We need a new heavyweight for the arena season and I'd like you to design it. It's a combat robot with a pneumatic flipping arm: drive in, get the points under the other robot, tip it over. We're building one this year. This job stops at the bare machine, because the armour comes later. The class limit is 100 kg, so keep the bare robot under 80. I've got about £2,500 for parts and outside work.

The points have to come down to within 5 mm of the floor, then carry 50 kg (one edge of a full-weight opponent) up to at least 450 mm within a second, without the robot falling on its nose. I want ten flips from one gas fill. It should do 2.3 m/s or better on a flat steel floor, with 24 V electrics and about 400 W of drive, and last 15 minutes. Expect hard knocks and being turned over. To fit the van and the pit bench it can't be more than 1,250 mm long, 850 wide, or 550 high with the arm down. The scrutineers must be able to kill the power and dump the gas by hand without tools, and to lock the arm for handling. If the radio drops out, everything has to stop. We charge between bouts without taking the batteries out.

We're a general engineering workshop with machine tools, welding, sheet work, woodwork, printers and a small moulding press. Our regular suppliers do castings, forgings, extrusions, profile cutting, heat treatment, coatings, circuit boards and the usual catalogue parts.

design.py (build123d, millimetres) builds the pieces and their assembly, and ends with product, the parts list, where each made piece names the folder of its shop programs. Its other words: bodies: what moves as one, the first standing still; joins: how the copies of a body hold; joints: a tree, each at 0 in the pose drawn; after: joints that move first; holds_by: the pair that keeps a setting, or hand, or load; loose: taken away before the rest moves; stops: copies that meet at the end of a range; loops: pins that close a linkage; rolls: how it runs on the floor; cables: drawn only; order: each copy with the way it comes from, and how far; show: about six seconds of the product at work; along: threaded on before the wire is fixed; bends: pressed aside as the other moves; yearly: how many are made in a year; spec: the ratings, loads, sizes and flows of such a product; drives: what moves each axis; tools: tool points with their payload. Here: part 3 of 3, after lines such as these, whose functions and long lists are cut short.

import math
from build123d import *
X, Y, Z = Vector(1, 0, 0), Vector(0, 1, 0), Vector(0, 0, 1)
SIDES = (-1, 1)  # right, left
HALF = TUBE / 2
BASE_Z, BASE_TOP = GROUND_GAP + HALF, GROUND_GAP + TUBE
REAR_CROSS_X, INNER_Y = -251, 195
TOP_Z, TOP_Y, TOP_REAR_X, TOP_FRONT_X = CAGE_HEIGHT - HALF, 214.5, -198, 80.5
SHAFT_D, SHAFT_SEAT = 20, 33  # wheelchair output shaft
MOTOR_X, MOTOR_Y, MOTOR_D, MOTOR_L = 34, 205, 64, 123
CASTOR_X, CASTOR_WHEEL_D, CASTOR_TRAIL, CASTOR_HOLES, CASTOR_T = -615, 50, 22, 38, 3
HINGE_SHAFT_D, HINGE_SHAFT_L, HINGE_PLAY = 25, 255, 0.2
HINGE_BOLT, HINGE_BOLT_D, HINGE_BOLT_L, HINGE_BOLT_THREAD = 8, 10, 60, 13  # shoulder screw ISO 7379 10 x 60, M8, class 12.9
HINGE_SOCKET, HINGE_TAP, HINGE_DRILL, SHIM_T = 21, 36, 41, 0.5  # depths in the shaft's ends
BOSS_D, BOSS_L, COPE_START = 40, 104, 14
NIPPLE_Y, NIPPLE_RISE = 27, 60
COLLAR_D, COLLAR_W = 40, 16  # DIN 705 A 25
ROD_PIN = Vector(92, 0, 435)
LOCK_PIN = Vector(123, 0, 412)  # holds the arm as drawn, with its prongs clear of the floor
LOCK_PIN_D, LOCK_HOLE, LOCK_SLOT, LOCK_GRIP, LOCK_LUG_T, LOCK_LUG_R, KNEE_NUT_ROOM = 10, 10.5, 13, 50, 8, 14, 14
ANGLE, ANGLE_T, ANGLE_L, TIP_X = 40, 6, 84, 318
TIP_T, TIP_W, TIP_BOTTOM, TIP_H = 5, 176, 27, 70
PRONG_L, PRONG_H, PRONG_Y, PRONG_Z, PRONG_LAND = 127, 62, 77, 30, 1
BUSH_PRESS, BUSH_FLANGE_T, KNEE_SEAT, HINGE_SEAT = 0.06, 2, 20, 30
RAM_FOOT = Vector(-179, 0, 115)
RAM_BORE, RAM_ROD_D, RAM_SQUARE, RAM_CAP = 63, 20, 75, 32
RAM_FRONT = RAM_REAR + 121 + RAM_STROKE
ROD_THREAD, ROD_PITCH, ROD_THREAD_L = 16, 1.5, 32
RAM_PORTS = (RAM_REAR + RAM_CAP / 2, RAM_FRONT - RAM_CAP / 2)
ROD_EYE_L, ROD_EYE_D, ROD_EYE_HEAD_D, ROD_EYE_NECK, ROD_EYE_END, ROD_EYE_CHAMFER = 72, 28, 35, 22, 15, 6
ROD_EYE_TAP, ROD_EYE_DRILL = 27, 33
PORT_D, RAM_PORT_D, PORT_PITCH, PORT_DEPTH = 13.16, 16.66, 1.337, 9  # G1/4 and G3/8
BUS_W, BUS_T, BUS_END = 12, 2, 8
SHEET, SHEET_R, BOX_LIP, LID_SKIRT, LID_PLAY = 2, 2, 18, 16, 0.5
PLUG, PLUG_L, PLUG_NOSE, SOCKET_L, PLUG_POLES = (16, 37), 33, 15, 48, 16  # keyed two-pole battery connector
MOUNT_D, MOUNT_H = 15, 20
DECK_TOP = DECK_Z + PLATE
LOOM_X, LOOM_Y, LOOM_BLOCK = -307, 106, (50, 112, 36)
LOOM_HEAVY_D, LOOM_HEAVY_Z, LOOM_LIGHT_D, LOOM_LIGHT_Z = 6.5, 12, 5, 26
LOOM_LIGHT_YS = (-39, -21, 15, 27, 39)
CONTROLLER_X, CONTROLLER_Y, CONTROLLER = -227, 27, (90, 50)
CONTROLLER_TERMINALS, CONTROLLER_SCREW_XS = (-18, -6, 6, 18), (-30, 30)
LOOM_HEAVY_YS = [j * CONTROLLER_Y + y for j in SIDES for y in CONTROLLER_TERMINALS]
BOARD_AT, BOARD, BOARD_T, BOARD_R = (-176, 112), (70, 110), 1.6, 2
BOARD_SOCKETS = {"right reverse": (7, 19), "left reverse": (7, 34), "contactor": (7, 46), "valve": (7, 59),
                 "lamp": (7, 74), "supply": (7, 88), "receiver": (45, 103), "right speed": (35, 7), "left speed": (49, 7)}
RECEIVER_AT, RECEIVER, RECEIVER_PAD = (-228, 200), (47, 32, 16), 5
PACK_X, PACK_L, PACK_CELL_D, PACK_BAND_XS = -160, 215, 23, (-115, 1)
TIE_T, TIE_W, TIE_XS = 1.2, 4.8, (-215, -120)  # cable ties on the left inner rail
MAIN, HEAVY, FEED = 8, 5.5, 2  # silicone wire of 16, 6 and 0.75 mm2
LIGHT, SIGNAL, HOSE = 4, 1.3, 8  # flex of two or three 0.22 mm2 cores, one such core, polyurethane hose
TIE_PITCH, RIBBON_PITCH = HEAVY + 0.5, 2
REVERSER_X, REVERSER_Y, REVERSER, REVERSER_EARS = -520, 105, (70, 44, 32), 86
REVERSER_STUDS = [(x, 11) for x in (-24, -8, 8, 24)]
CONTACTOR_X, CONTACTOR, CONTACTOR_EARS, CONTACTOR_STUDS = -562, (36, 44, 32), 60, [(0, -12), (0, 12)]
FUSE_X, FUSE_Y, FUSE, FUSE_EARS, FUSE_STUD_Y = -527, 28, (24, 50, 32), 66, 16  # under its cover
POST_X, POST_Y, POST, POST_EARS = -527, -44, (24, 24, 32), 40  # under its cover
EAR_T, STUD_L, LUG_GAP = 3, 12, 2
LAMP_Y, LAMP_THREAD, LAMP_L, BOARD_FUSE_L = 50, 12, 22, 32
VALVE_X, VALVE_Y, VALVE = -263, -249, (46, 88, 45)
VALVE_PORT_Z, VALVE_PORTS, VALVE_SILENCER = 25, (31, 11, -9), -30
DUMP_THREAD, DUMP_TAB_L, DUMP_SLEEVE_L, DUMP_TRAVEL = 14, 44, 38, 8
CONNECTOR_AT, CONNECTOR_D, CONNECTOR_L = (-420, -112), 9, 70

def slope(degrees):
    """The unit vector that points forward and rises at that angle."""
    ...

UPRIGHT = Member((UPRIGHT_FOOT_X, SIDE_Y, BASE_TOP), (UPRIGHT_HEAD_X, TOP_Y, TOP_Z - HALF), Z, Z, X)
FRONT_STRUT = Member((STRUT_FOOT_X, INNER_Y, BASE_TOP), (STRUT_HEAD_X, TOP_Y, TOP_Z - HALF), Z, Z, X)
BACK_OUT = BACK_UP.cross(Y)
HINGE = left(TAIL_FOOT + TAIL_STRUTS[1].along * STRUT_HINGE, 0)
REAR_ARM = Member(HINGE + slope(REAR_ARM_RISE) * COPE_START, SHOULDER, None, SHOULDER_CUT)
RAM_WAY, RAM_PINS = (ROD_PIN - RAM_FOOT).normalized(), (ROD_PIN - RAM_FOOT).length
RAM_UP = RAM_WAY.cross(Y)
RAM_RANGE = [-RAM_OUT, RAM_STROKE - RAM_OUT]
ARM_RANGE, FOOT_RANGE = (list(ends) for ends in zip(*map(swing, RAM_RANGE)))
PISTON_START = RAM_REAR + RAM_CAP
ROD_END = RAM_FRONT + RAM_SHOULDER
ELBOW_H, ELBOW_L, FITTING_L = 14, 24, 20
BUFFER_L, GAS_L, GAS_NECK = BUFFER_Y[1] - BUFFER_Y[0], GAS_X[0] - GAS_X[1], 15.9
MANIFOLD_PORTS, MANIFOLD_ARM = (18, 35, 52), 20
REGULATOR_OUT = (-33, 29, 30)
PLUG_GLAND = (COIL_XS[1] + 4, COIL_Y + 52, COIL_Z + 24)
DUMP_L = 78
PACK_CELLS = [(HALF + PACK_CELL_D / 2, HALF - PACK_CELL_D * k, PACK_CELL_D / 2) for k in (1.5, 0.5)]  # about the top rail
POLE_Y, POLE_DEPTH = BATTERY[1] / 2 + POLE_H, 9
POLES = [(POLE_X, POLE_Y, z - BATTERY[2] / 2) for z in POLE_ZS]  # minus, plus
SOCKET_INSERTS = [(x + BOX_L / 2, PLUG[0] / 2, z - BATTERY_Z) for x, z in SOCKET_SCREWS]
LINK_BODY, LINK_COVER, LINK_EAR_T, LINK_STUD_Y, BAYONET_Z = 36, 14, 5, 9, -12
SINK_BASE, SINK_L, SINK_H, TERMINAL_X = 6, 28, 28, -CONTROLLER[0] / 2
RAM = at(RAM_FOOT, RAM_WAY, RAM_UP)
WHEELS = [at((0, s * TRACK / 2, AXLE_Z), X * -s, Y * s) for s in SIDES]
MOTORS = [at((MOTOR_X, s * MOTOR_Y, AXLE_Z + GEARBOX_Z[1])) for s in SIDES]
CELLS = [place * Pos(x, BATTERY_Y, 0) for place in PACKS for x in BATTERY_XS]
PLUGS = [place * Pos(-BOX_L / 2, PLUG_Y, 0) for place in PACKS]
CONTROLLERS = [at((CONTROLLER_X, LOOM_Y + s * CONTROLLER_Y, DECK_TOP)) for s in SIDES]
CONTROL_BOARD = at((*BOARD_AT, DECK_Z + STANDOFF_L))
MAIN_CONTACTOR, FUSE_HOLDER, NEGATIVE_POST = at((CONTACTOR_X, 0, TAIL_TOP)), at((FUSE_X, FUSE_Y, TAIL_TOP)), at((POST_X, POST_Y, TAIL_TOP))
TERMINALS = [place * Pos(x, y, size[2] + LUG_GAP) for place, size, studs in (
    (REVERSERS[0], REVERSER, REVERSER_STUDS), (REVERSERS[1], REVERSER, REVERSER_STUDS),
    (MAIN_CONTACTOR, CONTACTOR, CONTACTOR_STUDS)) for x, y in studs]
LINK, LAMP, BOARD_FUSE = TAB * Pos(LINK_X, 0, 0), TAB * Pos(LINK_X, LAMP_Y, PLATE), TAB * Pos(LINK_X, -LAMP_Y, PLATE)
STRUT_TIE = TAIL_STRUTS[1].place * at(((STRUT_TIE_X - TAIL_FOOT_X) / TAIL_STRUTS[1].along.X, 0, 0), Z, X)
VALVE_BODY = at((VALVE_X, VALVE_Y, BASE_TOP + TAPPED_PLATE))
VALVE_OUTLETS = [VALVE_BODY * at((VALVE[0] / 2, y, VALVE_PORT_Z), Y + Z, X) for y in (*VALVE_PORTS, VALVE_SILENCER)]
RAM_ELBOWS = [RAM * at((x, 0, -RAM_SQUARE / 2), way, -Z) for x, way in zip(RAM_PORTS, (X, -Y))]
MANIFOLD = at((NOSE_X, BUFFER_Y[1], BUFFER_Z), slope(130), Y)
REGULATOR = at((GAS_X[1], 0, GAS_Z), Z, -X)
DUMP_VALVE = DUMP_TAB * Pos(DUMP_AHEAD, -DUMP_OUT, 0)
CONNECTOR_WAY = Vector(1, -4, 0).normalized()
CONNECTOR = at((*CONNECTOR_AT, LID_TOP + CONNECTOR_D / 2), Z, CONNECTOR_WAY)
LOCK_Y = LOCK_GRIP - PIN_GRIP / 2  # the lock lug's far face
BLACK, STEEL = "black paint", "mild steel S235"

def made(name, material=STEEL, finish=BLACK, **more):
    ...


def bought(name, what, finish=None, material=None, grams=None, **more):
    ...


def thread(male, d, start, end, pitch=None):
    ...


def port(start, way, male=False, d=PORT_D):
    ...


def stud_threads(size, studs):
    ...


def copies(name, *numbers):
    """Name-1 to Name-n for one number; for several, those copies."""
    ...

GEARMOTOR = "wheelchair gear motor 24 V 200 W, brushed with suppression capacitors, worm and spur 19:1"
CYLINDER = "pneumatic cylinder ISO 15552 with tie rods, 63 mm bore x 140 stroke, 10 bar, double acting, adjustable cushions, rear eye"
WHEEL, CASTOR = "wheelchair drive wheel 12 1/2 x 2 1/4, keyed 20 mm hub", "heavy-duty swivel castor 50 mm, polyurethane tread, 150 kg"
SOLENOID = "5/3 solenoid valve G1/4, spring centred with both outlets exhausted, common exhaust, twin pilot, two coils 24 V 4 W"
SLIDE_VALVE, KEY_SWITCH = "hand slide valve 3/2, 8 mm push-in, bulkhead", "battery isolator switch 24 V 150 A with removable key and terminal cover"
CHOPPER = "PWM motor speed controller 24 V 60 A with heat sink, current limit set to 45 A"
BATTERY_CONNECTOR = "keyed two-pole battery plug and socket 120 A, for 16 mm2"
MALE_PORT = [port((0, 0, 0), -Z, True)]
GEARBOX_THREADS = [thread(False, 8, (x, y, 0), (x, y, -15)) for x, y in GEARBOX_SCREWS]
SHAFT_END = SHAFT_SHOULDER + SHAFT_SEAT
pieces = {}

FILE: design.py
for entry in [
    *[made(name) for name in (
        "Tail bar", "Lower tail strut", "Side rail", "Corner rail", "Front bar", "Rear cross member", "Inner rail", "Axle cross member", "Ram cross member", "Keel",
        "Rear ram brace", "Front ram brace", "Top rail", "Top front member", "Top rear member", "Upright", "Front strut", "Right tail strut", "Left tail strut",
        "Tail plate", "Motor bracket", "Ram lug", "Buffer saddle", "Gas bottle saddle", "Valve plate", "Link tab", "Dump valve tab",
        "Bracket web", "Skid rib", "Knee gusset")],
    made("Skid shoe", "acetal (POM)", "black plastic"),
    made("Hinge boss", threads=[thread(False, 6, (BOSS_D / 2, 0, NIPPLE_Y), (HINGE_SEAT / 2, 0, NIPPLE_Y))]),
    made("Hinge shaft", "steel C45", "blackened steel", threads=[thread(False, HINGE_BOLT, (0, 0, z + way * HINGE_SOCKET), (0, 0, z + way * HINGE_TAP)) for z, way in ((0, 1), (HINGE_SHAFT_L, -1))]),
    made("Foot angle", "structural steel S355", "steel"),
    *[made(name, "structural steel S355") for name in ("Rear arm", "Upper arm", "Forearm", "Lock lug", "Strut boss", "Tip bar", "Tip lip", "Prong")],
    made("Wheel washer", "structural steel S355", "zinc steel"),
    made("Arm plate", "aluminium 5052-H32", "#93a394 paint"),
    *[made(name, "phosphor bronze", "bronze") for name in ("Hinge bush", "Knee bush")],
    made("Pivot sleeve", "alloy steel 42CrMo4", "steel"),
    made("Ram pin", "alloy steel 42CrMo4", "steel"),
    made("Rod eye", "steel C45", "zinc steel", threads=[thread(False, ROD_THREAD, (0, 0, -ROD_EYE_L), (0, 0, ROD_EYE_TAP - ROD_EYE_L), ROD_PITCH)]),
    made("Rest pad", "rubber NR", "black rubber"),
    *[made(name, "structural steel S355", "#45423f paint") for name in ("Battery tray", "Left battery tray")],
    made("Bus bar", "copper", "tin"),
    made("Wall liner", "ABS", "black plastic"),
    made("Right lid", "steel DC01"),
    made("Left lid", "steel DC01"),
    *[made(name, "foam", "dark grey foam") for name in ("Floor pad", "Lid pad", "End pad", "Battery spacer", "Receiver pad")],
    made("Deck", "aluminium 5052-H32"),
    made("Loom block", "beech", "beech"),
    made("Control board", "FR4", "green plastic"),

    bought("Right gearbox", GEARMOTOR, "aluminium", "aluminium A380", 2300, threads=GEARBOX_THREADS),
    bought("Left gearbox", GEARMOTOR, "aluminium", "aluminium A380", 2300, threads=GEARBOX_THREADS),
    bought("Drive motor", GEARMOTOR, "#2b2926 paint", STEEL, 2200),
    bought("Output shaft", GEARMOTOR, "steel", "steel C45", 420, threads=[thread(False, 8, (0, 0, SHAFT_END), (0, 0, SHAFT_END - 19))]),
    bought("Wheel key", "parallel key DIN 6885 A 6x6x25", "steel", "steel C45", 7),
    bought("Rim", WHEEL, "#24211e paint", "aluminium A380", 1100),
    bought("Tyre", WHEEL, "#a9a79c rubber", "rubber NR", 1300),
    bought("Castor plate", CASTOR, "zinc steel", STEEL, 100),
    bought("Castor fork", CASTOR, "zinc steel", STEEL, 120),
    bought("Castor wheel", CASTOR, "black plastic", "TPU", 70),
    bought("Ram barrel", CYLINDER, "#74736d paint", "aluminium 6063-T6", 1650, threads=[port((RAM_PORTS[0], 0, -RAM_SQUARE / 2), Z, d=RAM_PORT_D)]),
    bought("Ram head", CYLINDER, "#a5a195 paint", "aluminium A380", 370, threads=[port((RAM_PORTS[1], 0, -RAM_SQUARE / 2), Z, d=RAM_PORT_D)]),
    bought("Ram gland", CYLINDER, "brass", "brass C360", 300),
    bought("Ram rod", CYLINDER, "chrome", "steel C45", 950, threads=[thread(True, ROD_THREAD, (ROD_END, 0, 0), (ROD_END + ROD_THREAD_L, 0, 0), ROD_PITCH)]),
    bought("Ram elbow", "one-way flow control elbow G3/8 x 8 mm, meter-out, with locknut", "#3f6fb5 plastic", "brass C360", 55, threads=[port((0, 0, 0), -Z, True, RAM_PORT_D)]),
    bought("Valve elbow", "push-in swivel elbow G1/4 x 8 mm", "#3f6fb5 plastic", "brass C360", 25, threads=MALE_PORT),
    bought("Valve fitting", "push-in fitting G1/4 x 8 mm", "nickel", "brass C360", 18, threads=MALE_PORT),
    bought("Silencer", "exhaust silencer G1/4", "#ece6cf plastic", "HDPE", 6, threads=MALE_PORT),
    bought("Manifold", "push-in triple manifold G1/4 x 8 mm", "#3f6fb5 plastic", "brass C360", 50, threads=MALE_PORT),
    bought("Buffer bottle", "air reservoir 0.8 litre, 16 bar, G1/4", "white paint", STEEL, 850, threads=[port((0, 0, BUFFER_L), -Z)]),
    bought("Gas bottle", "CO2 bottle 9 oz with burst disc and anti-siphon tube, filled", "#ebe5cd paint", "aluminium 6061-T6", 800, threads=[thread(False, GAS_NECK, (0, 0, GAS_L), (0, 0, GAS_L - 14), 1.411)]),
    bought("Regulator", "CO2 regulator 10 bar with on/off valve, fill nipple, relief valve and gauge", "black paint", "aluminium 6061-T6", 300, threads=[thread(True, GAS_NECK, (0, 0, 0), (0, 0, -12), 1.411)]),
    bought("Solenoid valve", SOLENOID, "#8c8d80 paint", "aluminium A380", 480, threads=[port((VALVE[0] / 2, y, VALVE_PORT_Z), -X) for y in (*VALVE_PORTS, VALVE_SILENCER)]),
    bought("Valve coil", SOLENOID, "#1b2129 plastic", "PA6-GF30", 150),
    bought("Dump valve", SLIDE_VALVE, "#4a443f paint", "brass C360", 90, threads=[thread(True, DUMP_THREAD, (0, 0, 0), (0, 0, 13), 1)]),
    bought("Dump valve sleeve", SLIDE_VALVE, "#e8591c plastic", "acetal (POM)", 20),
    bought("Buffer band", "worm-drive band clip 70-90 mm, coated", "white paint", "stainless steel 304", 18, flexible=True),
    bought("Gas bottle band", "worm-drive band clip 80-100 mm", "stainless steel", "stainless steel 304", 19, flexible=True),
    bought("Pack band", "worm-drive band clip 40-60 mm", "stainless steel", "stainless steel 304", 13, flexible=True),
    *[bought(name, "cable tie 4.8 x 200", "black plastic", "PA6", 0.8, flexible=True) for name in ("Cable tie", "Strut tie")],
    bought("Hinge bolt with thread lock", "shoulder screw ISO 7379 10 x 60, M8, class 12.9, unplated and oiled", "steel", "alloy steel 42CrMo4", 52,
           threads=[thread(True, HINGE_BOLT, (0, 0, -HINGE_BOLT_L), (0, 0, -HINGE_BOLT_L - HINGE_BOLT_THREAD))]),
    bought("Hinge shim", "shim ring DIN 988 10 x 16 x 0.5, chosen to fill the gap", "steel", "spring steel", 0.5),
    bought("Lock pin", "ball lock pin 10 x 50, hardened", "blackened steel", "stainless steel 420", 50),
    bought("Collar", "shaft collar DIN 705 A 25", "zinc steel", STEEL, 92, threads=[thread(False, 8, (COLLAR_D / 2, 0, 0), (HINGE_SHAFT_D / 2, 0, 0))]),
    bought("Grease nipple", "grease nipple DIN 71412 A M6", "zinc steel", STEEL, 3, threads=[thread(True, 6, (0, 0, 0), (0, 0, -5.5))]),
    bought("Battery", "sealed lead-acid battery 12 V 7 Ah, high rate, M5 insert terminals", "dark grey plastic", "ABS", 2200,
           threads=[thread(False, 5, pole, Vector(pole) - Y * POLE_DEPTH) for pole in POLES]),
    bought("Battery socket", BATTERY_CONNECTOR, "black plastic", "PC", 45, threads=[thread(False, 4, insert, Vector(insert) - Y * 8) for insert in SOCKET_INSERTS]),
    bought("Battery plug", BATTERY_CONNECTOR, "black plastic", "PC", 45),
    bought("Receiver pack", "NiCd receiver pack 6 V 4 Ah, ten sub-C cells in two sticks, with resettable fuse", "#2f6ba8 plastic", "PVC", 520),
    bought("Reversing contactor", "motor reversing contactor 24 V 80 A, two coils 24 V 5 W, with soft insulating stud boots", "black plastic", "PA6-GF30", 380, threads=stud_threads(REVERSER, REVERSER_STUDS)),
    bought("Main contactor", "contactor 24 V 150 A, coil 24 V 5 W, with soft insulating stud boots", "black plastic", "PA6-GF30", 200, threads=stud_threads(CONTACTOR, CONTACTOR_STUDS)),
    bought("Fuse holder", "MIDI fuse holder with cover and fuse 32 V 125 A", "black plastic", "PA6-GF30", 65),
    bought("Negative post", "terminal post M6 150 A with cover", "black plastic", "PA6-GF30", 40),
    bought("Link socket", KEY_SWITCH, "black plastic", "PA6-GF30", 110),
    bought("Link key", KEY_SWITCH, "#1c2038 plastic", "PA6-GF30", 10),
    bought("Power lamp", "LED panel lamp 24 V 0.5 W, M12 x 1", "#3a1714 plastic", "PC", 6, threads=[thread(True, LAMP_THREAD, (0, 0, 0), (0, 0, -14), 1)]),
    bought("Board fuse holder", "panel fuse holder 5 x 20, M12 x 1, with ceramic fuse 3.15 A", "black plastic", "PA6-GF30", 8, threads=[thread(True, LAMP_THREAD, (0, 0, 0), (0, 0, -14), 1)]),
    bought("Speed controller", CHOPPER, "#8a6a3c plastic", "FR4", 90),
    bought("Controller heat sink", CHOPPER, "aluminium", "aluminium 6063-T6", 110, threads=[thread(False, 5, (x, 0, 0), (x, 0, SINK_BASE)) for x in CONTROLLER_SCREW_XS]),
    bought("Receiver", "radio receiver 40 MHz PCM, 4 channels with failsafe, 6 V", "black plastic", "ABS", 35),
    bought("Inline connector", "inline plug and socket, 3 poles, 5 A", "white plastic", "PA6", 8),
    bought("Rubber mount", "anti-vibration mount 15 x 20, M5 female both ends", "black rubber", "rubber NR", 9,
           threads=[thread(False, 5, (0, 0, 0), (0, 0, 8)), thread(False, 5, (0, 0, MOUNT_H), (0, 0, MOUNT_H - 8))]),
    *[bought(name, "ISO7380 M5x8", "zinc steel") for name in ("Castor screw with thread lock", "Lid screw with thread lock", "Deck screw with thread lock", "Controller screw with thread lock", "Switchgear screw with thread lock", "Bus bar screw")],
    *[bought(name, size, "zinc steel") for name, size in {
        "Gearbox bolt with thread lock": "ISO4017 M8x16", "Wheel bolt with thread lock": "ISO4017 M8x20", "Gearbox washer": "ISO7089 M8", "Tip bolt": "ISO7380 M8x25", "Tip nut": "ISO7040 M8",
        "Skid screw with thread lock": "ISO7380 M5x20", "Socket screw with nylon patch": "ISO7380 M4x8", "Collar screw with thread lock": "ISO4026 M8x10", "Arm plate screw with thread lock": "ISO7380 M3x6",
        "Knee bolt": "ISO4017 M12x65", "Knee washer": "ISO7089 M12", "Knee nut": "ISO7040 M12", "Link screw": "ISO7380 M5x16", "Link nut": "ISO7040 M5", "Lamp nut": "ISO4035 M12x1",
        "Fuse holder nut": "ISO4035 M12x1", "Ram pin clip": "DIN6799 12", "Rod locknut": "ISO4035 M16x1.5",
        "Floor nut": "CLINCH M6", "Lid nut": "CLINCH M5", "Lid stud": "STUD M5x8", "Standoff": "STANDOFF M3x10", "Box screw with thread lock": "ISO4762 M6x8", "Valve screw with thread lock": "ISO4762 M5x50",
        "Loom screw": "TAPPING 4.2x19", "Board screw": "ISO7045 M3x6", "Terminal nut": "ISO7040 M6", "Dump valve nut": "ISO4035 M14x1"}.items()],
]:
    pieces |= entry


# ---- Wiring and hoses
def run(d, finish, start, *middle_and_end, on_ram=0):
    """A cable from start to end, each a (place, direction), through the points between; so many of the last points swing with the ram."""
    *middle, end = middle_and_end
    points = [Vector(p) for p in (start[0], *middle, end[0])]
    ways = [Vector(start[1])]
    for a, b, c in zip(points, points[1:], points[2:]):
        ways.append((b - a).normalized() * (c - b).length + (c - b).normalized() * (b - a).length)
    ways.append(Vector(end[1]))
    owners = ["frame"] * (len(points) - on_ram) + ["ram"] * on_ram
    return {"d": d, "finish": finish, "through": [[body, [round(v, 2) for v in p], [round(v, 3) for v in way.normalized()]] for body, p, way in zip(owners, points, ways)]}


def ribbon(finishes, across, start, *middle_and_end):
    """Signal cores side by side."""
    *middle, end = middle_and_end
    shifts = [across * RIBBON_PITCH * (k - (len(finishes) - 1) / 2) for k in range(len(finishes))]

    def shifted(place, way, shift):
        return Vector(place) + shift - Vector(way) * shift.dot(Vector(way)), way

    return [run(SIGNAL, finish, shifted(*start, shift), *[Vector(p) + shift for p in middle], shifted(*end, shift)) for finish, shift in zip(finishes, shifts)]


def point(place, *local):
    return (place * Pos(*local)).position


def out_of(place, local, way):
    """The end of a cable that leaves a unit at a point and in a direction of the unit's own."""
    return point(place, *local), point(place, *way) - place.position


def into(end):
    return end[0], -Vector(end[1])


def terminal(k, way):
    """Where a wire ends at an M6 stud: beside the nut, or for the way Z, on the tip."""
    return TERMINALS[k].position + (Z * (STUD_L - LUG_GAP) if way == Z else Z * 3 + Vector(way).normalized() * 5.8), way  # each wire has a ring lug under the nut


def socket(name, beside=0):
    x, y = BOARD_SOCKETS[name]
    return out_of(CONTROL_BOARD, (x, y + beside, BOARD_T), Z)


def bus_end(box, pole):
    return out_of(CELLS[3 * box], Vector(POLES[pole]) + Vector(-BUS_END, BUS_T + MAIN / 2, 0), -X)  # a ring lug under the rear screw


def plug_wire(box, pole, way):
    """Where a wire leaves a box's socket (way 1) or the plug in it (way -1)."""
    return out_of(PLUGS[box], (SOCKET_L if way > 0 else -PLUG_L, 0, (pole - 0.5) * PLUG_POLES), X * way)


def link_wire(side, way):
    return out_of(LINK, (12 * way, side * LINK_STUD_Y, -LINK_BODY - LINK_COVER / 2), X * way)


def under_cover(unit, size, y, x=0):
    """Where a wire goes in under the cover of the fuse or the post."""
    return out_of(unit, (x, y, size[2]), Z)


def in_strut_tie(side):
    return [point(STRUT_TIE, side * TIE_PITCH / 2, HALF + HEAVY / 2, along) for along in (8, 4, -4, -8)]


def on_rail(side):
    return [(x, INNER_Y + side * TIE_PITCH / 2, BASE_TOP + HEAVY / 2) for x in (-280, -262, *TIE_XS, -112)]


def motor_lead(side, pole):
    return out_of(MOTORS[side], (-MOTOR_D / 2 - 6, 8 * pole - 4, 22), -X)


def through_loom(y, z):
    return [(LOOM_X + i * (LOOM_BLOCK[0] / 2 + 2), LOOM_Y + y, DECK_TOP + z) for i in (1, 0.9, -0.9, -1)]


def heavy(k, *rest):
    """From terminal k of the speed controllers, through the loom block to the tail."""
    y = LOOM_HEAVY_YS[k]
    return run(HEAVY, RED, ((CONTROLLER_X + TERMINAL_X, LOOM_Y + y, DECK_TOP + LOOM_HEAVY_Z), -X), *through_loom(y, LOOM_HEAVY_Z)[1:], *rest)


def light(k, start, *rest, d=LIGHT):
    """From a socket of the control board, over the controllers and through the loom block to the tail."""
    y, (x0, y0, _) = LOOM_Y + LOOM_LIGHT_YS[k], start[0]
    return run(d, RED, start, (x0 - 20, y0 - 3, DECK_TOP + 40), (x0 - 58, (y + y0) / 2, DECK_TOP + 40), *through_loom(LOOM_LIGHT_YS[k], LOOM_LIGHT_Z), *rest)


def manifold_socket(k):
    return out_of(MANIFOLD, (MANIFOLD_ARM, 0, MANIFOLD_PORTS[k]), X)


def valve_port(k):
    return out_of(VALVE_OUTLETS[k], (0, 0, FITTING_L), Z) if k else out_of(VALVE_OUTLETS[0], (ELBOW_L, 0, ELBOW_H), X)


def ram_port(k):
    return out_of(RAM_ELBOWS[k], (ELBOW_L, 0, ELBOW_H), X)


RED, BLUE, WHITE, DARK = "#c0281e plastic", "#2f7fd0 plastic", "#efe9d6 plastic", "black rubber"
MINUS, PLUS = 0, 1
CONTACTOR_IN, CONTACTOR_OUT = 8, 9

# Supply rails
#   24 V battery rail: two boxes in series, each of three 12 V 7 Ah batteries in parallel on bolted bus bars, 21 Ah; 90 A at most, in 16 mm2 wire.
#     Each box has a keyed 120 A socket: with its plug out the robot is dead, and a 12 V charger plugs in there. The 125 A fuse and then the link follow, both covered.
#     The plugs' leads to the fuse and the negative post each lie in a loop of slack, so that the plugs pull out with the leads bolted on.
#     The link is the stop switch: with its key out no contactor stud is live, the drives are cut, and the valve centres and vents both ends of the ram.
#   24 V drive rail: from the link in 16 mm2 wire to the main contactor, and on to both speed controllers in 6 mm2 wire; 11 A each at rated torque, limited to 45 A.
#   24 V coil rail: from the link through the 3.15 A fuse beside it to the control board (2 A fuse), 1 A at most; the board makes 5 V at 20 mA for its controller.
#   6 V radio rail: the NiCd pack plugs into the receiver, 30 mA. The receiver's wire aerial is left out
# Loads and their drivers
#   Each drive motor: its speed controller, two heavy wires to its reversing contactor, and two on to the motor.
#   Four reversing coils, main contactor coil and two valve coils: one MOSFET and diode each on the control board, by a flex through the loom block; the valve's goes on as the white lead.
#   Power lamp: the board's coil rail. Receiver: three channels to the board. Speed controllers: a PWM lead each from the board. There are no brakes, encoders or sensors.
#   Wires are threaded through the loom block before their lugs and plugs are crimped on.
#   At the contactors a soft boot goes on before the lugs, and over the stud once its nut is tight. Lugs and boots are left out.
# Gas: bottle, regulator (10 bar), buffer with dump valve, solenoid valve, a flow control at each end of the ram.
cables = [
    *[run(MAIN, (DARK, RED)[pole], bus_end(box, pole), into(plug_wire(box, pole, 1))) for box in (0, 1) for pole in (MINUS, PLUS)],
    run(MAIN, DARK, plug_wire(0, MINUS, -1), (-513, -81, 118), (-506, -110, 130), (-475, -117, 151), (-462, -77, 174), (-478, -54, 171), into(under_cover(NEGATIVE_POST, POST, -5))),
    run(MAIN, RED, plug_wire(0, PLUS, -1), (-511, -34, 122), (-519, 7, 122), into(plug_wire(1, MINUS, -1))),
    run(MAIN, RED, plug_wire(1, PLUS, -1), (-523, 106, 133), (-495, 131, 152), (-462, 111, 174), (-464, 82, 181), (-491, 50, 161), into(under_cover(FUSE_HOLDER, FUSE, FUSE_STUD_Y))),
    run(MAIN, RED, under_cover(FUSE_HOLDER, FUSE, -FUSE_STUD_Y), (-520, 29, 147), (-470, 91, 161), (-425, 151, 185), (-349, 188, 203), (-285, 205, 221), into(link_wire(1, 1))),
    run(MAIN, RED, link_wire(-1, 1), (-284, 216, 207), (-343, 206, 185), (-421, 187, 141), (-509, 59, 133), (-518, 48, 146), (-543, 4, 158), into(terminal(CONTACTOR_IN, Z))),
    heavy(0, (-399, 52, 179), (-468, 27, 169), (-504, -7, 153), (-518, -30, 133), into(under_cover(NEGATIVE_POST, POST, 6, 5))),
    heavy(1, (-408, 77, 181), (-476, 56, 189), *in_strut_tie(1), (-585, 36, 124), into(terminal(CONTACTOR_OUT, Y * 0.3 - X))),
    heavy(2, (-400, 73, 193), (-480, 38, 182), (-536, -12, 150), (-554, -53, 127), (-548, -84, 118), (-523, -101, 118), into(terminal(0, Y - X))),
    heavy(3, (-408, 94, 176), (-478, 78, 172), *in_strut_tie(-1), (-600, 22, 106), (-594, -34, 96), (-570, -80, 106), into(terminal(3, Y * 0.6 - X))),
    heavy(4, (-398, 98, 168), (-472, 46, 166), (-511, -1, 154), (-527, -29, 134), into(under_cover(NEGATIVE_POST, POST, 6, -5))),
    heavy(5, (-401, 107, 190), (-487, 54, 193), (-542, 24, 157), into(terminal(CONTACTOR_OUT, Z))),
    heavy(6, (-401, 140, 176), (-478, 135, 166), (-524, 123, 153), into(terminal(4, Z))),
    heavy(7, (-400, 149, 174), (-451, 138, 161), into(terminal(7, Z))),
    run(HEAVY, RED, terminal(1, Z), (-499, -95, 154), (-472, -62, 164), (-432, -38, 170), (-392, -52, 160), (-350, -99, 156), (-272, -115, 155), (-213, -97, 155), (-133, -58, 157),
        (-66, -91, 163), (-48, -138, 195), (-40, -172, 216), into(motor_lead(0, PLUS))),
    run(HEAVY, DARK, terminal(2, Z), (-496, -76, 158), (-478, -56, 163), (-440, -41, 178), (-393, -69, 161), (-356, -103, 156), (-272, -123, 155), (-210, -105, 155), (-134, -68, 162),
        (-94, -84, 188), (-68, -135, 208), (-39, -191, 220), into(motor_lead(0, MINUS))),
    run(HEAVY, RED, terminal(6, Y), (-493, 153, 113), (-423, 184, 98), *on_rail(1), (-82, 196, 104), (-64, 198, 196), into(motor_lead(1, PLUS))),
    run(HEAVY, DARK, terminal(5, Y), (-505, 155, 109), (-420, 178, 90), *on_rail(-1), (-82, 189, 104), (-64, 190, 196), into(motor_lead(1, MINUS))),
    light(0, socket("right reverse"), (-398, 57, 200), (-482, 24, 186), (-530, -19, 148), (-542, -52, 113), ((REVERSER_X - 24, REVERSER[1] / 2 - REVERSER_Y, 98), -Y)),
    light(1, socket("left reverse"), (-401, 79, 201), (-475, 63, 185), (-528, 53, 141), (-540, 59, 114), ((REVERSER_X - 24, REVERSER_Y - REVERSER[1] / 2, 98), Y)),
    light(2, socket("contactor"), (-390, 101, 202), (-480, 52, 197), (-564, 15, 170), (-603, 7, 127), ((CONTACTOR_X - CONTACTOR[0] / 2, 6, 98), X)),
    light(3, socket("valve"), (-387, 108, 205), (-467, 44, 204), (-488, -4, 192), (-470, -41, 179), (-440, -74, 162), (CONNECTOR.position, CONNECTOR_WAY)),
    light(4, socket("supply", 2), (-386, 123, 196), (-476, 56, 177), (-511, -5, 158), into(under_cover(NEGATIVE_POST, POST, -5, -8)), d=FEED),
    run(FEED, RED, link_wire(-1, -1), (-195, 224, 196), (-207, 233, 180), into(out_of(BOARD_FUSE, (-3, 0, -BOARD_FUSE_L), -Z))),
    run(FEED, RED, out_of(BOARD_FUSE, (-LAMP_THREAD / 2, 0, 4 - BOARD_FUSE_L), -X), (-190, 241, 202), (-174, 205, 206), into(socket("supply", -2))),
    *[run(SIGNAL, finish, out_of(LAMP, (3 * s, 0, -LAMP_L), -Z), (-214 - 3 * s, 196, 258), (-184 - 3 * s, 184, 230), into(socket("lamp", s))) for finish, s in zip((RED, DARK), SIDES)],
    run(LIGHT + 1, WHITE, out_of(VALVE_BODY, PLUG_GLAND, Z), (-308, -251, 160), (-310, -304, 142), (-348, -325, 112), (-392, -357, 70), (-444, -368, 30), (-500, -349, 14), (-552, -301, 14),
        (-560, -260, 40), (-502, -255, 80), (-436, -232, 124), (CONNECTOR.position + CONNECTOR_WAY * CONNECTOR_L, -CONNECTOR_WAY)),
    *ribbon((WHITE, DARK), X + Y, socket("right speed"), (-158, 104, 210), (-205, 84, 214), into(out_of(CONTROLLERS[0], (-1, 0, 16), Z))),
    *ribbon((WHITE, DARK), X + Y, socket("left speed"), (-148, 124, 214), (-205, 130, 223), into(out_of(CONTROLLERS[1], (-1, 0, 16), Z))),
    *ribbon((DARK, WHITE, WHITE, WHITE), X + Y, ((RECEIVER_AT[0] + RECEIVER[0] / 2, RECEIVER_AT[1] + 8, DECK_TOP + 13), X), (-178, 212, 204), (-148, 215, 210), into(socket("receiver"))),
    *ribbon((RED, DARK), Z + Y, ((PACK_X, PACK_CELLS[0][0] - TOP_Y, TOP_Z + PACK_CELLS[0][1]), -X), (-195, -160, 340), (-214, 0, 336), (-226, 150, 305), (-268, 172, 228),
            ((RECEIVER_AT[0] - RECEIVER[0] / 2, RECEIVER_AT[1], DECK_TOP + 13), X)),
    run(HOSE, BLUE, out_of(REGULATOR, REGULATOR_OUT, -Z), (-420, 35, 84), (-390, 36, 83), (-110, 36, 83), (-73, 34, 85), (-29, 32, 119), (9, 46, 179), (60, 100, 232), (140, 139, 180), into(manifold_socket(1))),
    run(HOSE, BLUE, manifold_socket(2), into(out_of(DUMP_VALVE, (0, 0, -DUMP_L), -Z))),
    run(HOSE, BLUE, manifold_socket(0), (154, 78, 164), (106, -27, 192), (60, -78, 200), (0, -82, 200), (-72, -115, 176), (-121, -166, 159), (-161, -220, 133), into(valve_port(2))),
    run(HOSE, BLUE, valve_port(1), (-165, -205, 137), (-127, -159, 168), (-72, -114, 192), (-10, -90, 232), into(ram_port(1)), on_ram=2),
    run(HOSE, BLUE, valve_port(0), (-206, -177, 144), (-159, -170, 153), (-112, -142, 162), (-82, -92, 176), (-72, -47, 177), into(ram_port(0)), on_ram=2),
]


# ---- Joins and order of assembly
def joined(how, name, *others):
    return [[name, other, how] for other in others]


def put(names, way=Z, travel=60):
    return {"put": [names] if isinstance(names, str) else names, "from": list(Vector(way).normalized()), "travel": travel}


def carried(name, *moves):
    return {"put": [name] if isinstance(name, str) else name, "path": [list(move) for move in moves]}


def opened(names):
    return {"put": names, "in_place": "opened"}


def group(name, *steps):
    return {"group": name, "steps": list(steps)}


def some(name, first, count):
    return [f"{name}-{k}" for k in range(first, first + count)]


def cage_welds(n, strut):
    """MIG fillet and butt welds of one side."""
    return [
        *joined("weld", f"Lower tail strut-{n}", "Tail bar-1", f"Side rail-{n}", "Tail plate-1"),
        *joined("weld", f"Corner rail-{n}", f"Side rail-{n}", "Front bar-1"),
        *joined("weld", f"Side rail-{n}", "Rear cross member-1", f"Upright-{n}"),
        *joined("weld", f"Inner rail-{n}", "Rear cross member-1", "Front bar-1", "Axle cross member-1", "Ram cross member-1", f"Motor bracket-{n}", f"Front strut-{n}"),
        *joined("weld", f"Top rail-{n}", "Top front member-1", "Top rear member-1", f"Upright-{n}", f"Front strut-{n}", strut),
        *joined("weld", f"Front strut-{n}", "Front bar-1", "Top front member-1"),
        *joined("weld", strut, "Tail plate-1", f"Strut boss-{n}"),
        *joined("weld", f"Motor bracket-{n}", *some("Bracket web", 2 * n - 1, 2)),
        [f"Ram lug-{n}", "Ram cross member-1", "weld"], [f"Skid rib-{n}", "Front bar-1", "weld"],
        [f"Buffer saddle-{n}", "Front bar-1", "weld"], [f"Gas bottle saddle-{n}", "Keel-1", "weld"],
        *joined("weld", f"Knee gusset-{n}", "Upper arm-1", "Forearm-1"),
        *joined("weld", f"Prong-{n}", "Tip bar-1", "Tip lip-1"),
    ]


def side_joins(n, tray, lid_name):
    return [
        *joined("press", tray, *some("Floor nut", 4 * n - 3, 4), *some("Lid nut", 4 * n - 3, 4)),  # self-clinching
        *joined("glue", tray, f"Floor pad-{n}", f"Wall liner-{n}", *some("End pad", 2 * n - 1, 2)),
        *joined("glue", f"Battery spacer-{n}", *some("Battery", 3 * n - 2, 3)),
        [f"Lid pad-{n}", lid_name, "glue"], [f"Rest pad-{n}", "Top front member-1", "glue"],
        [f"Hinge bush-{n}", "Hinge boss-1", "press"], [f"Knee bush-{n}", "Rod eye-1", "press"], [f"Cable tie-{n}", "Inner rail-2", "tie"],
        *joined("clamp", f"Buffer band-{n}", "Buffer bottle-1", "Front bar-1"),
        *joined("clamp", f"Gas bottle band-{n}", "Gas bottle-1", "Keel-1"),
        *joined("clamp", f"Pack band-{n}", "Receiver pack-1", "Top rail-1"),
    ]


joins = [
    *cage_welds(1, "Right tail strut-1"), *cage_welds(2, "Left tail strut-1"),
    *joined("weld", "Keel-1", "Rear cross member-1", "Tail plate-1"),
    *joined("weld", "Rear ram brace-1", "Rear cross member-1", "Ram cross member-1"),
    *joined("weld", "Front ram brace-1", "Axle cross member-1", "Ram cross member-1"),
    ["Tail plate-1", "Tail bar-1", "weld"], ["Valve plate-1", "Rear cross member-1", "weld"], ["Link tab-1", "Upright-2", "weld"], ["Dump valve tab-1", "Front strut-2", "weld"],
    *joined("weld", "Upper arm-1", "Rear arm-1", "Forearm-1"), ["Hinge boss-1", "Rear arm-1", "weld"],
    ["Foot angle-1", "Forearm-1", "weld"], ["Tip lip-1", "Tip bar-1", "weld"],
    *side_joins(1, "Battery tray-1", "Right lid-1"), *side_joins(2, "Left battery tray-1", "Left lid-1"),
    *joined("press", "Left lid-1", *copies("Lid stud", 4)),
    *joined("press", "Deck-1", *copies("Standoff", 4)),
    *joined("glue", "Receiver pad-1", "Deck-1", "Receiver-1"),
    ["Lock lug-1", "Top front member-1", "weld"], ["Strut tie-1", "Left tail strut-1", "tie"],
    ["Inline connector-1", "Right lid-1", "rests"],  # the connector hangs in its lead and only lies on the lid
]


def drive_steps(n, s, gearbox):
    return [
        carried([gearbox, f"Drive motor-{n}", f"Output shaft-{n}"], Y * (-110 * s), Z * 320),
        put(some("Gearbox washer", 4 * n - 3, 4), Y * s, 20), put(some("Gearbox bolt with thread lock", 4 * n - 3, 4), Y * s, 20),
        put(f"Wheel key-{n}", Z, 20),
        carried([f"Rim-{n}", f"Tyre-{n}"], Y * (s * (SHAFT_SEAT + 2)), Z * 82, Y * (s * 160)),
        put(f"Wheel washer-{n}", Y * s, 20), put(f"Wheel bolt with thread lock-{n}", Y * s, 20),
    ]


def box_steps(n, s, tray, lid_name, *lid_steps):
    """The pack is bolted up and wired to its socket on the bench; the closed box has no wire to the robot until its plug goes in."""
    inward = Y * -s
    return [
        group(f"lid {n}", put(lid_name), *lid_steps, put(f"Lid pad-{n}", -Z)),
        group(f"pack {n}", *[put(name, Z, 90) for name in some("Battery", 3 * n - 2, 3)], put(some("Bus bar", 2 * n - 1, 2), inward, 20),
              put(some("Bus bar screw", 6 * n - 5, 6), inward, 20), put(f"Battery spacer-{n}", inward, 20)),
        group(f"battery box {n}", put(tray), put(some("Floor nut", 4 * n - 3, 4), Z, 90), put(some("Lid nut", 4 * n - 3, 4), -Z, 20),
              put(f"Floor pad-{n}", Z, 90), put([f"Wall liner-{n}", *some("End pad", 2 * n - 1, 2)], Z, 90), put(f"@pack {n}", Z, 90),
              carried(f"Battery socket-{n}", X * 4, Z * 90), put(some("Socket screw with nylon patch", 2 * n - 1, 2), inward, 20),
              put(f"@lid {n}"), put(some("Lid screw with thread lock", 4 * n - 3, 4), Z, 20)),
        carried(f"@battery box {n}", Z * 20, X * 720),
        put(some("Box screw with thread lock", 4 * n - 3, 4), -Z, 40),
    ]


order = [
    put("Front bar-1"), put(copies("Corner rail", 2)), put(copies("Side rail", 2)), put(copies("Lower tail strut", 2)), put("Tail bar-1"),
    put("Rear cross member-1"), put(copies("Inner rail", 2)), put(["Axle cross member-1", "Ram cross member-1", "Keel-1"]), put(["Rear ram brace-1", "Front ram brace-1"]),
    put(["Tail plate-1", "Valve plate-1", *copies("Motor bracket", 2), *copies("Ram lug", 2), *copies("Buffer saddle", 2), *copies("Gas bottle saddle", 2)]),
    put(copies("Bracket web", 4)), put(copies("Skid rib", 2), -Z),
    put(copies("Upright", 2) + copies("Front strut", 2)),
    group("top frame", put("Top front member-1"), put(copies("Top rail", 2)), put("Top rear member-1")), put("@top frame"),
    put(["Right tail strut-1", "Left tail strut-1"], BACK_OUT), put("Strut boss-1", -Y), put("Strut boss-2", Y), carried("Link tab-1", UPRIGHT.across * 5, -X * 40, Y * 150), put("Dump valve tab-1", X - Y),
    put("Lock lug-1"), put(copies("Rest pad", 2)),
    put(copies("Skid shoe", 2), X), put(some("Skid screw with thread lock", 1, 2), -Y, 25), put(some("Skid screw with thread lock", 3, 2), Y, 25),
    put(["Castor plate-1", "Castor fork-1", "Castor wheel-1"], -Z), put(copies("Castor screw with thread lock", 4), -Z, 80),
    carried("Reversing contactor-1", Z * 5, -Y * 150), carried("Reversing contactor-2", Z * 5, Y * 150),
    put(["Main contactor-1", "Fuse holder-1", "Negative post-1"], Z, 150),
    carried(some("Switchgear screw with thread lock", 1, 2), Z * 40, -Y * 150), carried(some("Switchgear screw with thread lock", 3, 2), Z * 40, Y * 150), put(some("Switchgear screw with thread lock", 5, 6), Z, 150),
    carried(some("Terminal nut", 1, 4), Z * 12, -Y * 150), carried(some("Terminal nut", 5, 4), Z * 12, Y * 150), put(some("Terminal nut", 9, 2), Z, 150),
    *drive_steps(1, -1, "Right gearbox-1"), *drive_steps(2, 1, "Left gearbox-1"),
    group("gas supply", put("Gas bottle-1"), put("Regulator-1", -X, 20)), carried("@gas supply", Z * 10, X * 30, -Y * 450), opened(copies("Gas bottle band", 2)),
    *box_steps(2, 1, "Left battery tray-1", "Left lid-1", put(copies("Lid stud", 4), -Z, 20)),
    put(copies("Rubber mount", 4), Z, 280),
    group("electronics", put("Deck-1"), put(copies("Standoff", 4), -Z, 20), put("Loom block-1"), put(copies("Loom screw", 2), -Z, 25),
          *[put([f"Controller heat sink-{n}", f"Speed controller-{n}"]) for n in (1, 2)], put(copies("Controller screw with thread lock", 4), -Z, 20),
          put("Control board-1"), put(copies("Board screw", 4), Z, 20), put("Receiver pad-1"), put("Receiver-1")),
    carried("@electronics", Z * 15, -Y * 80, X * 620),
    put(copies("Deck screw with thread lock", 4), Z, 260),
    group("ram", put(["Ram barrel-1", "Ram head-1", "Ram gland-1", "Ram rod-1"]), put(copies("Ram elbow", 2), -RAM_UP, 20), put("Rod locknut-1", RAM_WAY, 40),
          group("rod eye", put("Rod eye-1"), put("Knee bush-1", -Y, 20), put("Knee bush-2", Y, 20), put("Pivot sleeve-1", -Y, 35)), put("@rod eye", RAM_WAY, 40)),
    carried("@ram", Z * 90, RAM_WAY * 450), carried("Ram pin-1", -Y * 70, Z * 60, -X * 40, -Y * 350), carried(copies("Ram pin clip", 2), -X * 48, Z * 100, -Y * 450),
    *box_steps(1, -1, "Battery tray-1", "Right lid-1"),
    carried("Link socket-1", UPRIGHT.across * 10, -X * 70, Y * 150), put(copies("Link screw", 2), -UPRIGHT.across, 20), carried(copies("Link nut", 2), UPRIGHT.across * 10, -X * 70, Y * 150),
    {**put("Link key-1", -UPRIGHT.across), "turn": {"at": LINK.position, "axis": UPRIGHT.across, "angle": 90}},
    put("Power lamp-1", -UPRIGHT.across), carried("Lamp nut-1", UPRIGHT.across * 22, -X * 50, Y * 150),
    put("Board fuse holder-1", -UPRIGHT.across), carried("Fuse holder nut-1", UPRIGHT.across * 31, -X * 50, Y * 150), {"put": [*copies("Cable tie", 2), "Strut tie-1"], "in_place": "tied"},
    put("Receiver pack-1", Z), opened(copies("Pack band", 2)), carried("Inline connector-1", Z * 10, -Y * 250),
    group("arm", put("Upper arm-1"), put("Rear arm-1", -X), put("Hinge boss-1", -REAR_ARM.along), put("Forearm-1", X), put("Knee gusset-1", -Y), put("Knee gusset-2", Y), put("Foot angle-1", -Z),
          put("Hinge bush-1", -Y, 25), put("Hinge bush-2", Y, 25), put("Grease nipple-1", slope(NIPPLE_RISE), 20), put("Hinge shaft-1", -Y, 200),
          put("Collar-1", -Y, 80), put("Collar-2", Y, 80), put(copies("Collar screw with thread lock", 2), -X, 20), put("Arm plate-1", Y), put(copies("Arm plate screw with thread lock", 2), Y, 20)),
    put("@arm", Z, 450), put("Lock pin-1", Y, 70), put(copies("Hinge shim", 2), BACK_OUT), put("Hinge bolt with thread lock-1", -Y), put("Hinge bolt with thread lock-2", Y),
    put("Knee washer-1", -Y, 25), put("Knee bolt-1", -Y, 70), put("Knee washer-2", Y, 25), put("Knee nut-1", Y, 25),
    group("tip", put("Tip bar-1"), put(copies("Prong", 2), X), put("Tip lip-1", X)), put("@tip", X), put(copies("Tip bolt", 2), X, 30), put(copies("Tip nut", 2), -X, 20),
    group("buffer", put("Buffer bottle-1"), put("Manifold-1", Y, 20)), carried("@buffer", Z * 10, X * 15, -Y * 450), opened(copies("Buffer band", 2)),
    carried(["Dump valve-1", "Dump valve sleeve-1"], FRONT_STRUT.along * -42, -Y * 100), carried("Dump valve nut-1", FRONT_STRUT.along * 44, X * 200),
    group("valve", put(["Solenoid valve-1", "Valve coil-1"]), put(["Valve elbow-1", *copies("Valve fitting", 2), "Silencer-1"], X, 20)), put("@valve", Z, 100), put(copies("Valve screw with thread lock", 2), Z, 55),
    *[carried(f"Battery plug-{n}", -X * (PLUG_NOSE + BOX_LIP + 2), Z * 200) for n in (1, 2)],
]


def wheel_body(n):
    return [f"{name}-{n}" for name in ("Output shaft", "Wheel key", "Rim", "Tyre", "Wheel washer", "Wheel bolt with thread lock")]


GAS_BAR = 10
RAM_FORCE = round(GAS_BAR / 10 * math.pi * RAM_BORE ** 2 / 4, -1)
RAM_THRUST = round(0.9 * RAM_FORCE, -2)  # seals and pins take a tenth
RAM_SPEED = 350  # as the flow controls are set; arm and rod then bring 2 J to the cylinder's cushion. The return is set to half of it.
LIFT = 490  # one edge of a 100 kg opponent
ARM_MOMENT = 24000  # N mm, of the arm's own weight about its hinge
PRONG_POINT = Vector(TIP_X + TIP_T + PRONG_L - 15, -PRONG_Y, PRONG_Z + 4)
UNLOCKED = {"lock pin": LOCK_GRIP}  # clear of the arm; for a bout it is taken right away

product = {
    "name": "Two-wheeled combat robot with a pneumatic flipping arm",
    "yearly": 1,
    "pieces": pieces,
    "bodies": {
        "frame": ["Front bar-1"],
        "right wheel": wheel_body(1),
        "left wheel": wheel_body(2),
        "castor": ["Castor fork-1"],
        "castor wheel": ["Castor wheel-1"],
        "arm": ["Hinge boss-1", "Grease nipple-1", "Rear arm-1", "Upper arm-1", "Forearm-1", "Foot angle-1", "Tip bar-1", "Tip lip-1", "Arm plate-1", "Pivot sleeve-1", "Knee bolt-1", "Knee washer-1", "Knee washer-2", "Knee nut-1",
                *[copy for name in ("Knee gusset", "Prong", "Tip bolt", "Tip nut", "Arm plate screw with thread lock", "Hinge bush") for copy in copies(name, 2)]],
        "ram": ["Ram barrel-1", "Ram head-1", "Ram gland-1", *copies("Ram elbow", 2)],
        "rod": ["Ram rod-1", "Rod locknut-1", "Rod eye-1", *copies("Knee bush", 2)],
        "lock pin": ["Lock pin-1"],
        "dump sleeve": ["Dump valve sleeve-1"],
    },
    "joins": joins,

    "joints": [
        {"name": "right wheel", "type": "hinge", "on": "frame", "moves": "right wheel", "at": WHEELS[0].position, "axis": Y},
        {"name": "left wheel", "type": "hinge", "on": "frame", "moves": "left wheel", "at": WHEELS[1].position, "axis": Y},
        {"name": "castor swivel", "type": "hinge", "on": "frame", "moves": "castor", "at": (CASTOR_X, 0, BASE_TOP - 11), "axis": Z},
        {"name": "castor wheel", "type": "hinge", "on": "castor", "moves": "castor wheel", "at": (CASTOR_X - CASTOR_TRAIL, 0, CASTOR_WHEEL_D / 2), "axis": Y},
        {"name": "lock pin", "type": "slide", "on": "frame", "moves": "lock pin", "at": LOCK_PIN + Y * (LOCK_Y - LOCK_LUG_T / 2), "axis": Y, "range": [0, LOCK_GRIP], "loose": True},
        {"name": "dump valve", "type": "slide", "on": "frame", "moves": "dump sleeve", "at": point(DUMP_VALVE, 0, 0, -5 - DUMP_SLEEVE_L / 2), "axis": -FRONT_STRUT.along, "range": [0, DUMP_TRAVEL],
         "holds_by": ["Dump valve sleeve-1", "Dump valve-1"]},  # by the friction of its own seals
        {"name": "arm", "type": "hinge", "on": "frame", "moves": "arm", "at": HINGE, "axis": -Y, "range": ARM_RANGE, "after": UNLOCKED},
        {"name": "ram foot", "type": "hinge", "on": "frame", "moves": "ram", "at": RAM_FOOT, "axis": -Y, "range": FOOT_RANGE, "after": UNLOCKED},
        {"name": "ram", "type": "slide", "on": "ram", "moves": "rod", "at": RAM_FOOT + RAM_WAY * RAM_FRONT, "axis": RAM_WAY, "range": RAM_RANGE, "after": UNLOCKED},
    ],
    "loops": [{"between": ["rod", "arm"], "at": ROD_PIN, "axis": Y}],
    "stops": [
        {"joint": "arm", "at": ARM_RANGE[0], "between": ["Knee gusset-1", "Rest pad-1"]},
        *[{"joint": "ram", "at": end, "between": ["Ram rod-1", "Ram barrel-1"]} for end in RAM_RANGE],
        *[{"joint": "dump valve", "at": end, "between": ["Dump valve sleeve-1", "Dump valve-1"]} for end in (0, DUMP_TRAVEL)],
    ],
    "bends": [[f"Rest pad-{n}", f"Knee gusset-{n}"] for n in (1, 2)],
    "drives": [
        {"joint": "right wheel", "by": ["Right gearbox-1", "Output shaft-1"], "rated": 9.5, "peak": 40, "speed": 945},
        {"joint": "left wheel", "by": ["Left gearbox-1", "Output shaft-2"], "rated": 9.5, "peak": 40, "speed": 945},
        {"joint": "ram", "by": ["Ram barrel-1", "Ram rod-1"], "rated": RAM_THRUST, "peak": RAM_FORCE, "speed": RAM_SPEED},
    ],
    "tools": [{"on": "Prong-1", "at": PRONG_POINT, "payload_kg": 50}],  # with more than 21 kg there, the skid shoes carry the nose
    "rolls": {"along": X, "wheels": [["right wheel", "Tyre-1"], ["left wheel", "Tyre-2"], ["castor wheel", "Castor wheel-1"]]},
    "cables": cables,
    "order": order,
    "show": [
        {"move": UNLOCKED, "seconds": 0.5},
        {"move": {"ram": RAM_RANGE[0]}, "seconds": 0.3},
        {"move": {"roll": 500}, "seconds": 1.2},
        {"move": {"ram": RAM_RANGE[1]}, "seconds": 0.6},
        {"move": {"ram": RAM_RANGE[1]}, "seconds": 0.4},
        {"move": {"ram": RAM_RANGE[0]}, "seconds": 1},
        {"move": {"roll": 0}, "seconds": 1.2},
        {"move": {"ram": RAM_RANGE[1]}, "seconds": 0.6},
        {"move": {"ram": 0}, "seconds": 0.8},
        {"move": {"lock pin": 0}, "seconds": 0.4},
    ],
    "spec": {
        "grams": 65000,
        "volts": 24, "watts": 400, "run_hours": 0.25,
        # the gas comes to this elbow through regulator, buffer, solenoid valve and hoses, which are bought units and cables
        "flows": [{"of": "carbon dioxide gas", "bar": GAS_BAR, "in": point(RAM_ELBOWS[0], ELBOW_L - 3, 0, ELBOW_H), "out": point(RAM, PISTON_START - 3, 0, 0), "bore": 5}],
        "work": [{"drive": "ram", "by": "fluid", "out": "arm", "travel": math.floor(ARM_RANGE[1] - ARM_RANGE[0]), "newtons": round(LIFT * (PRONG_POINT.X - HINGE.X) + ARM_MOMENT, -3), "rated": RAM_THRUST}],  # N mm about the hinge
        "loads": [{"on": "Prong-1", "newtons": LIFT, "way": -Z, "at": PRONG_POINT}],
    },
}
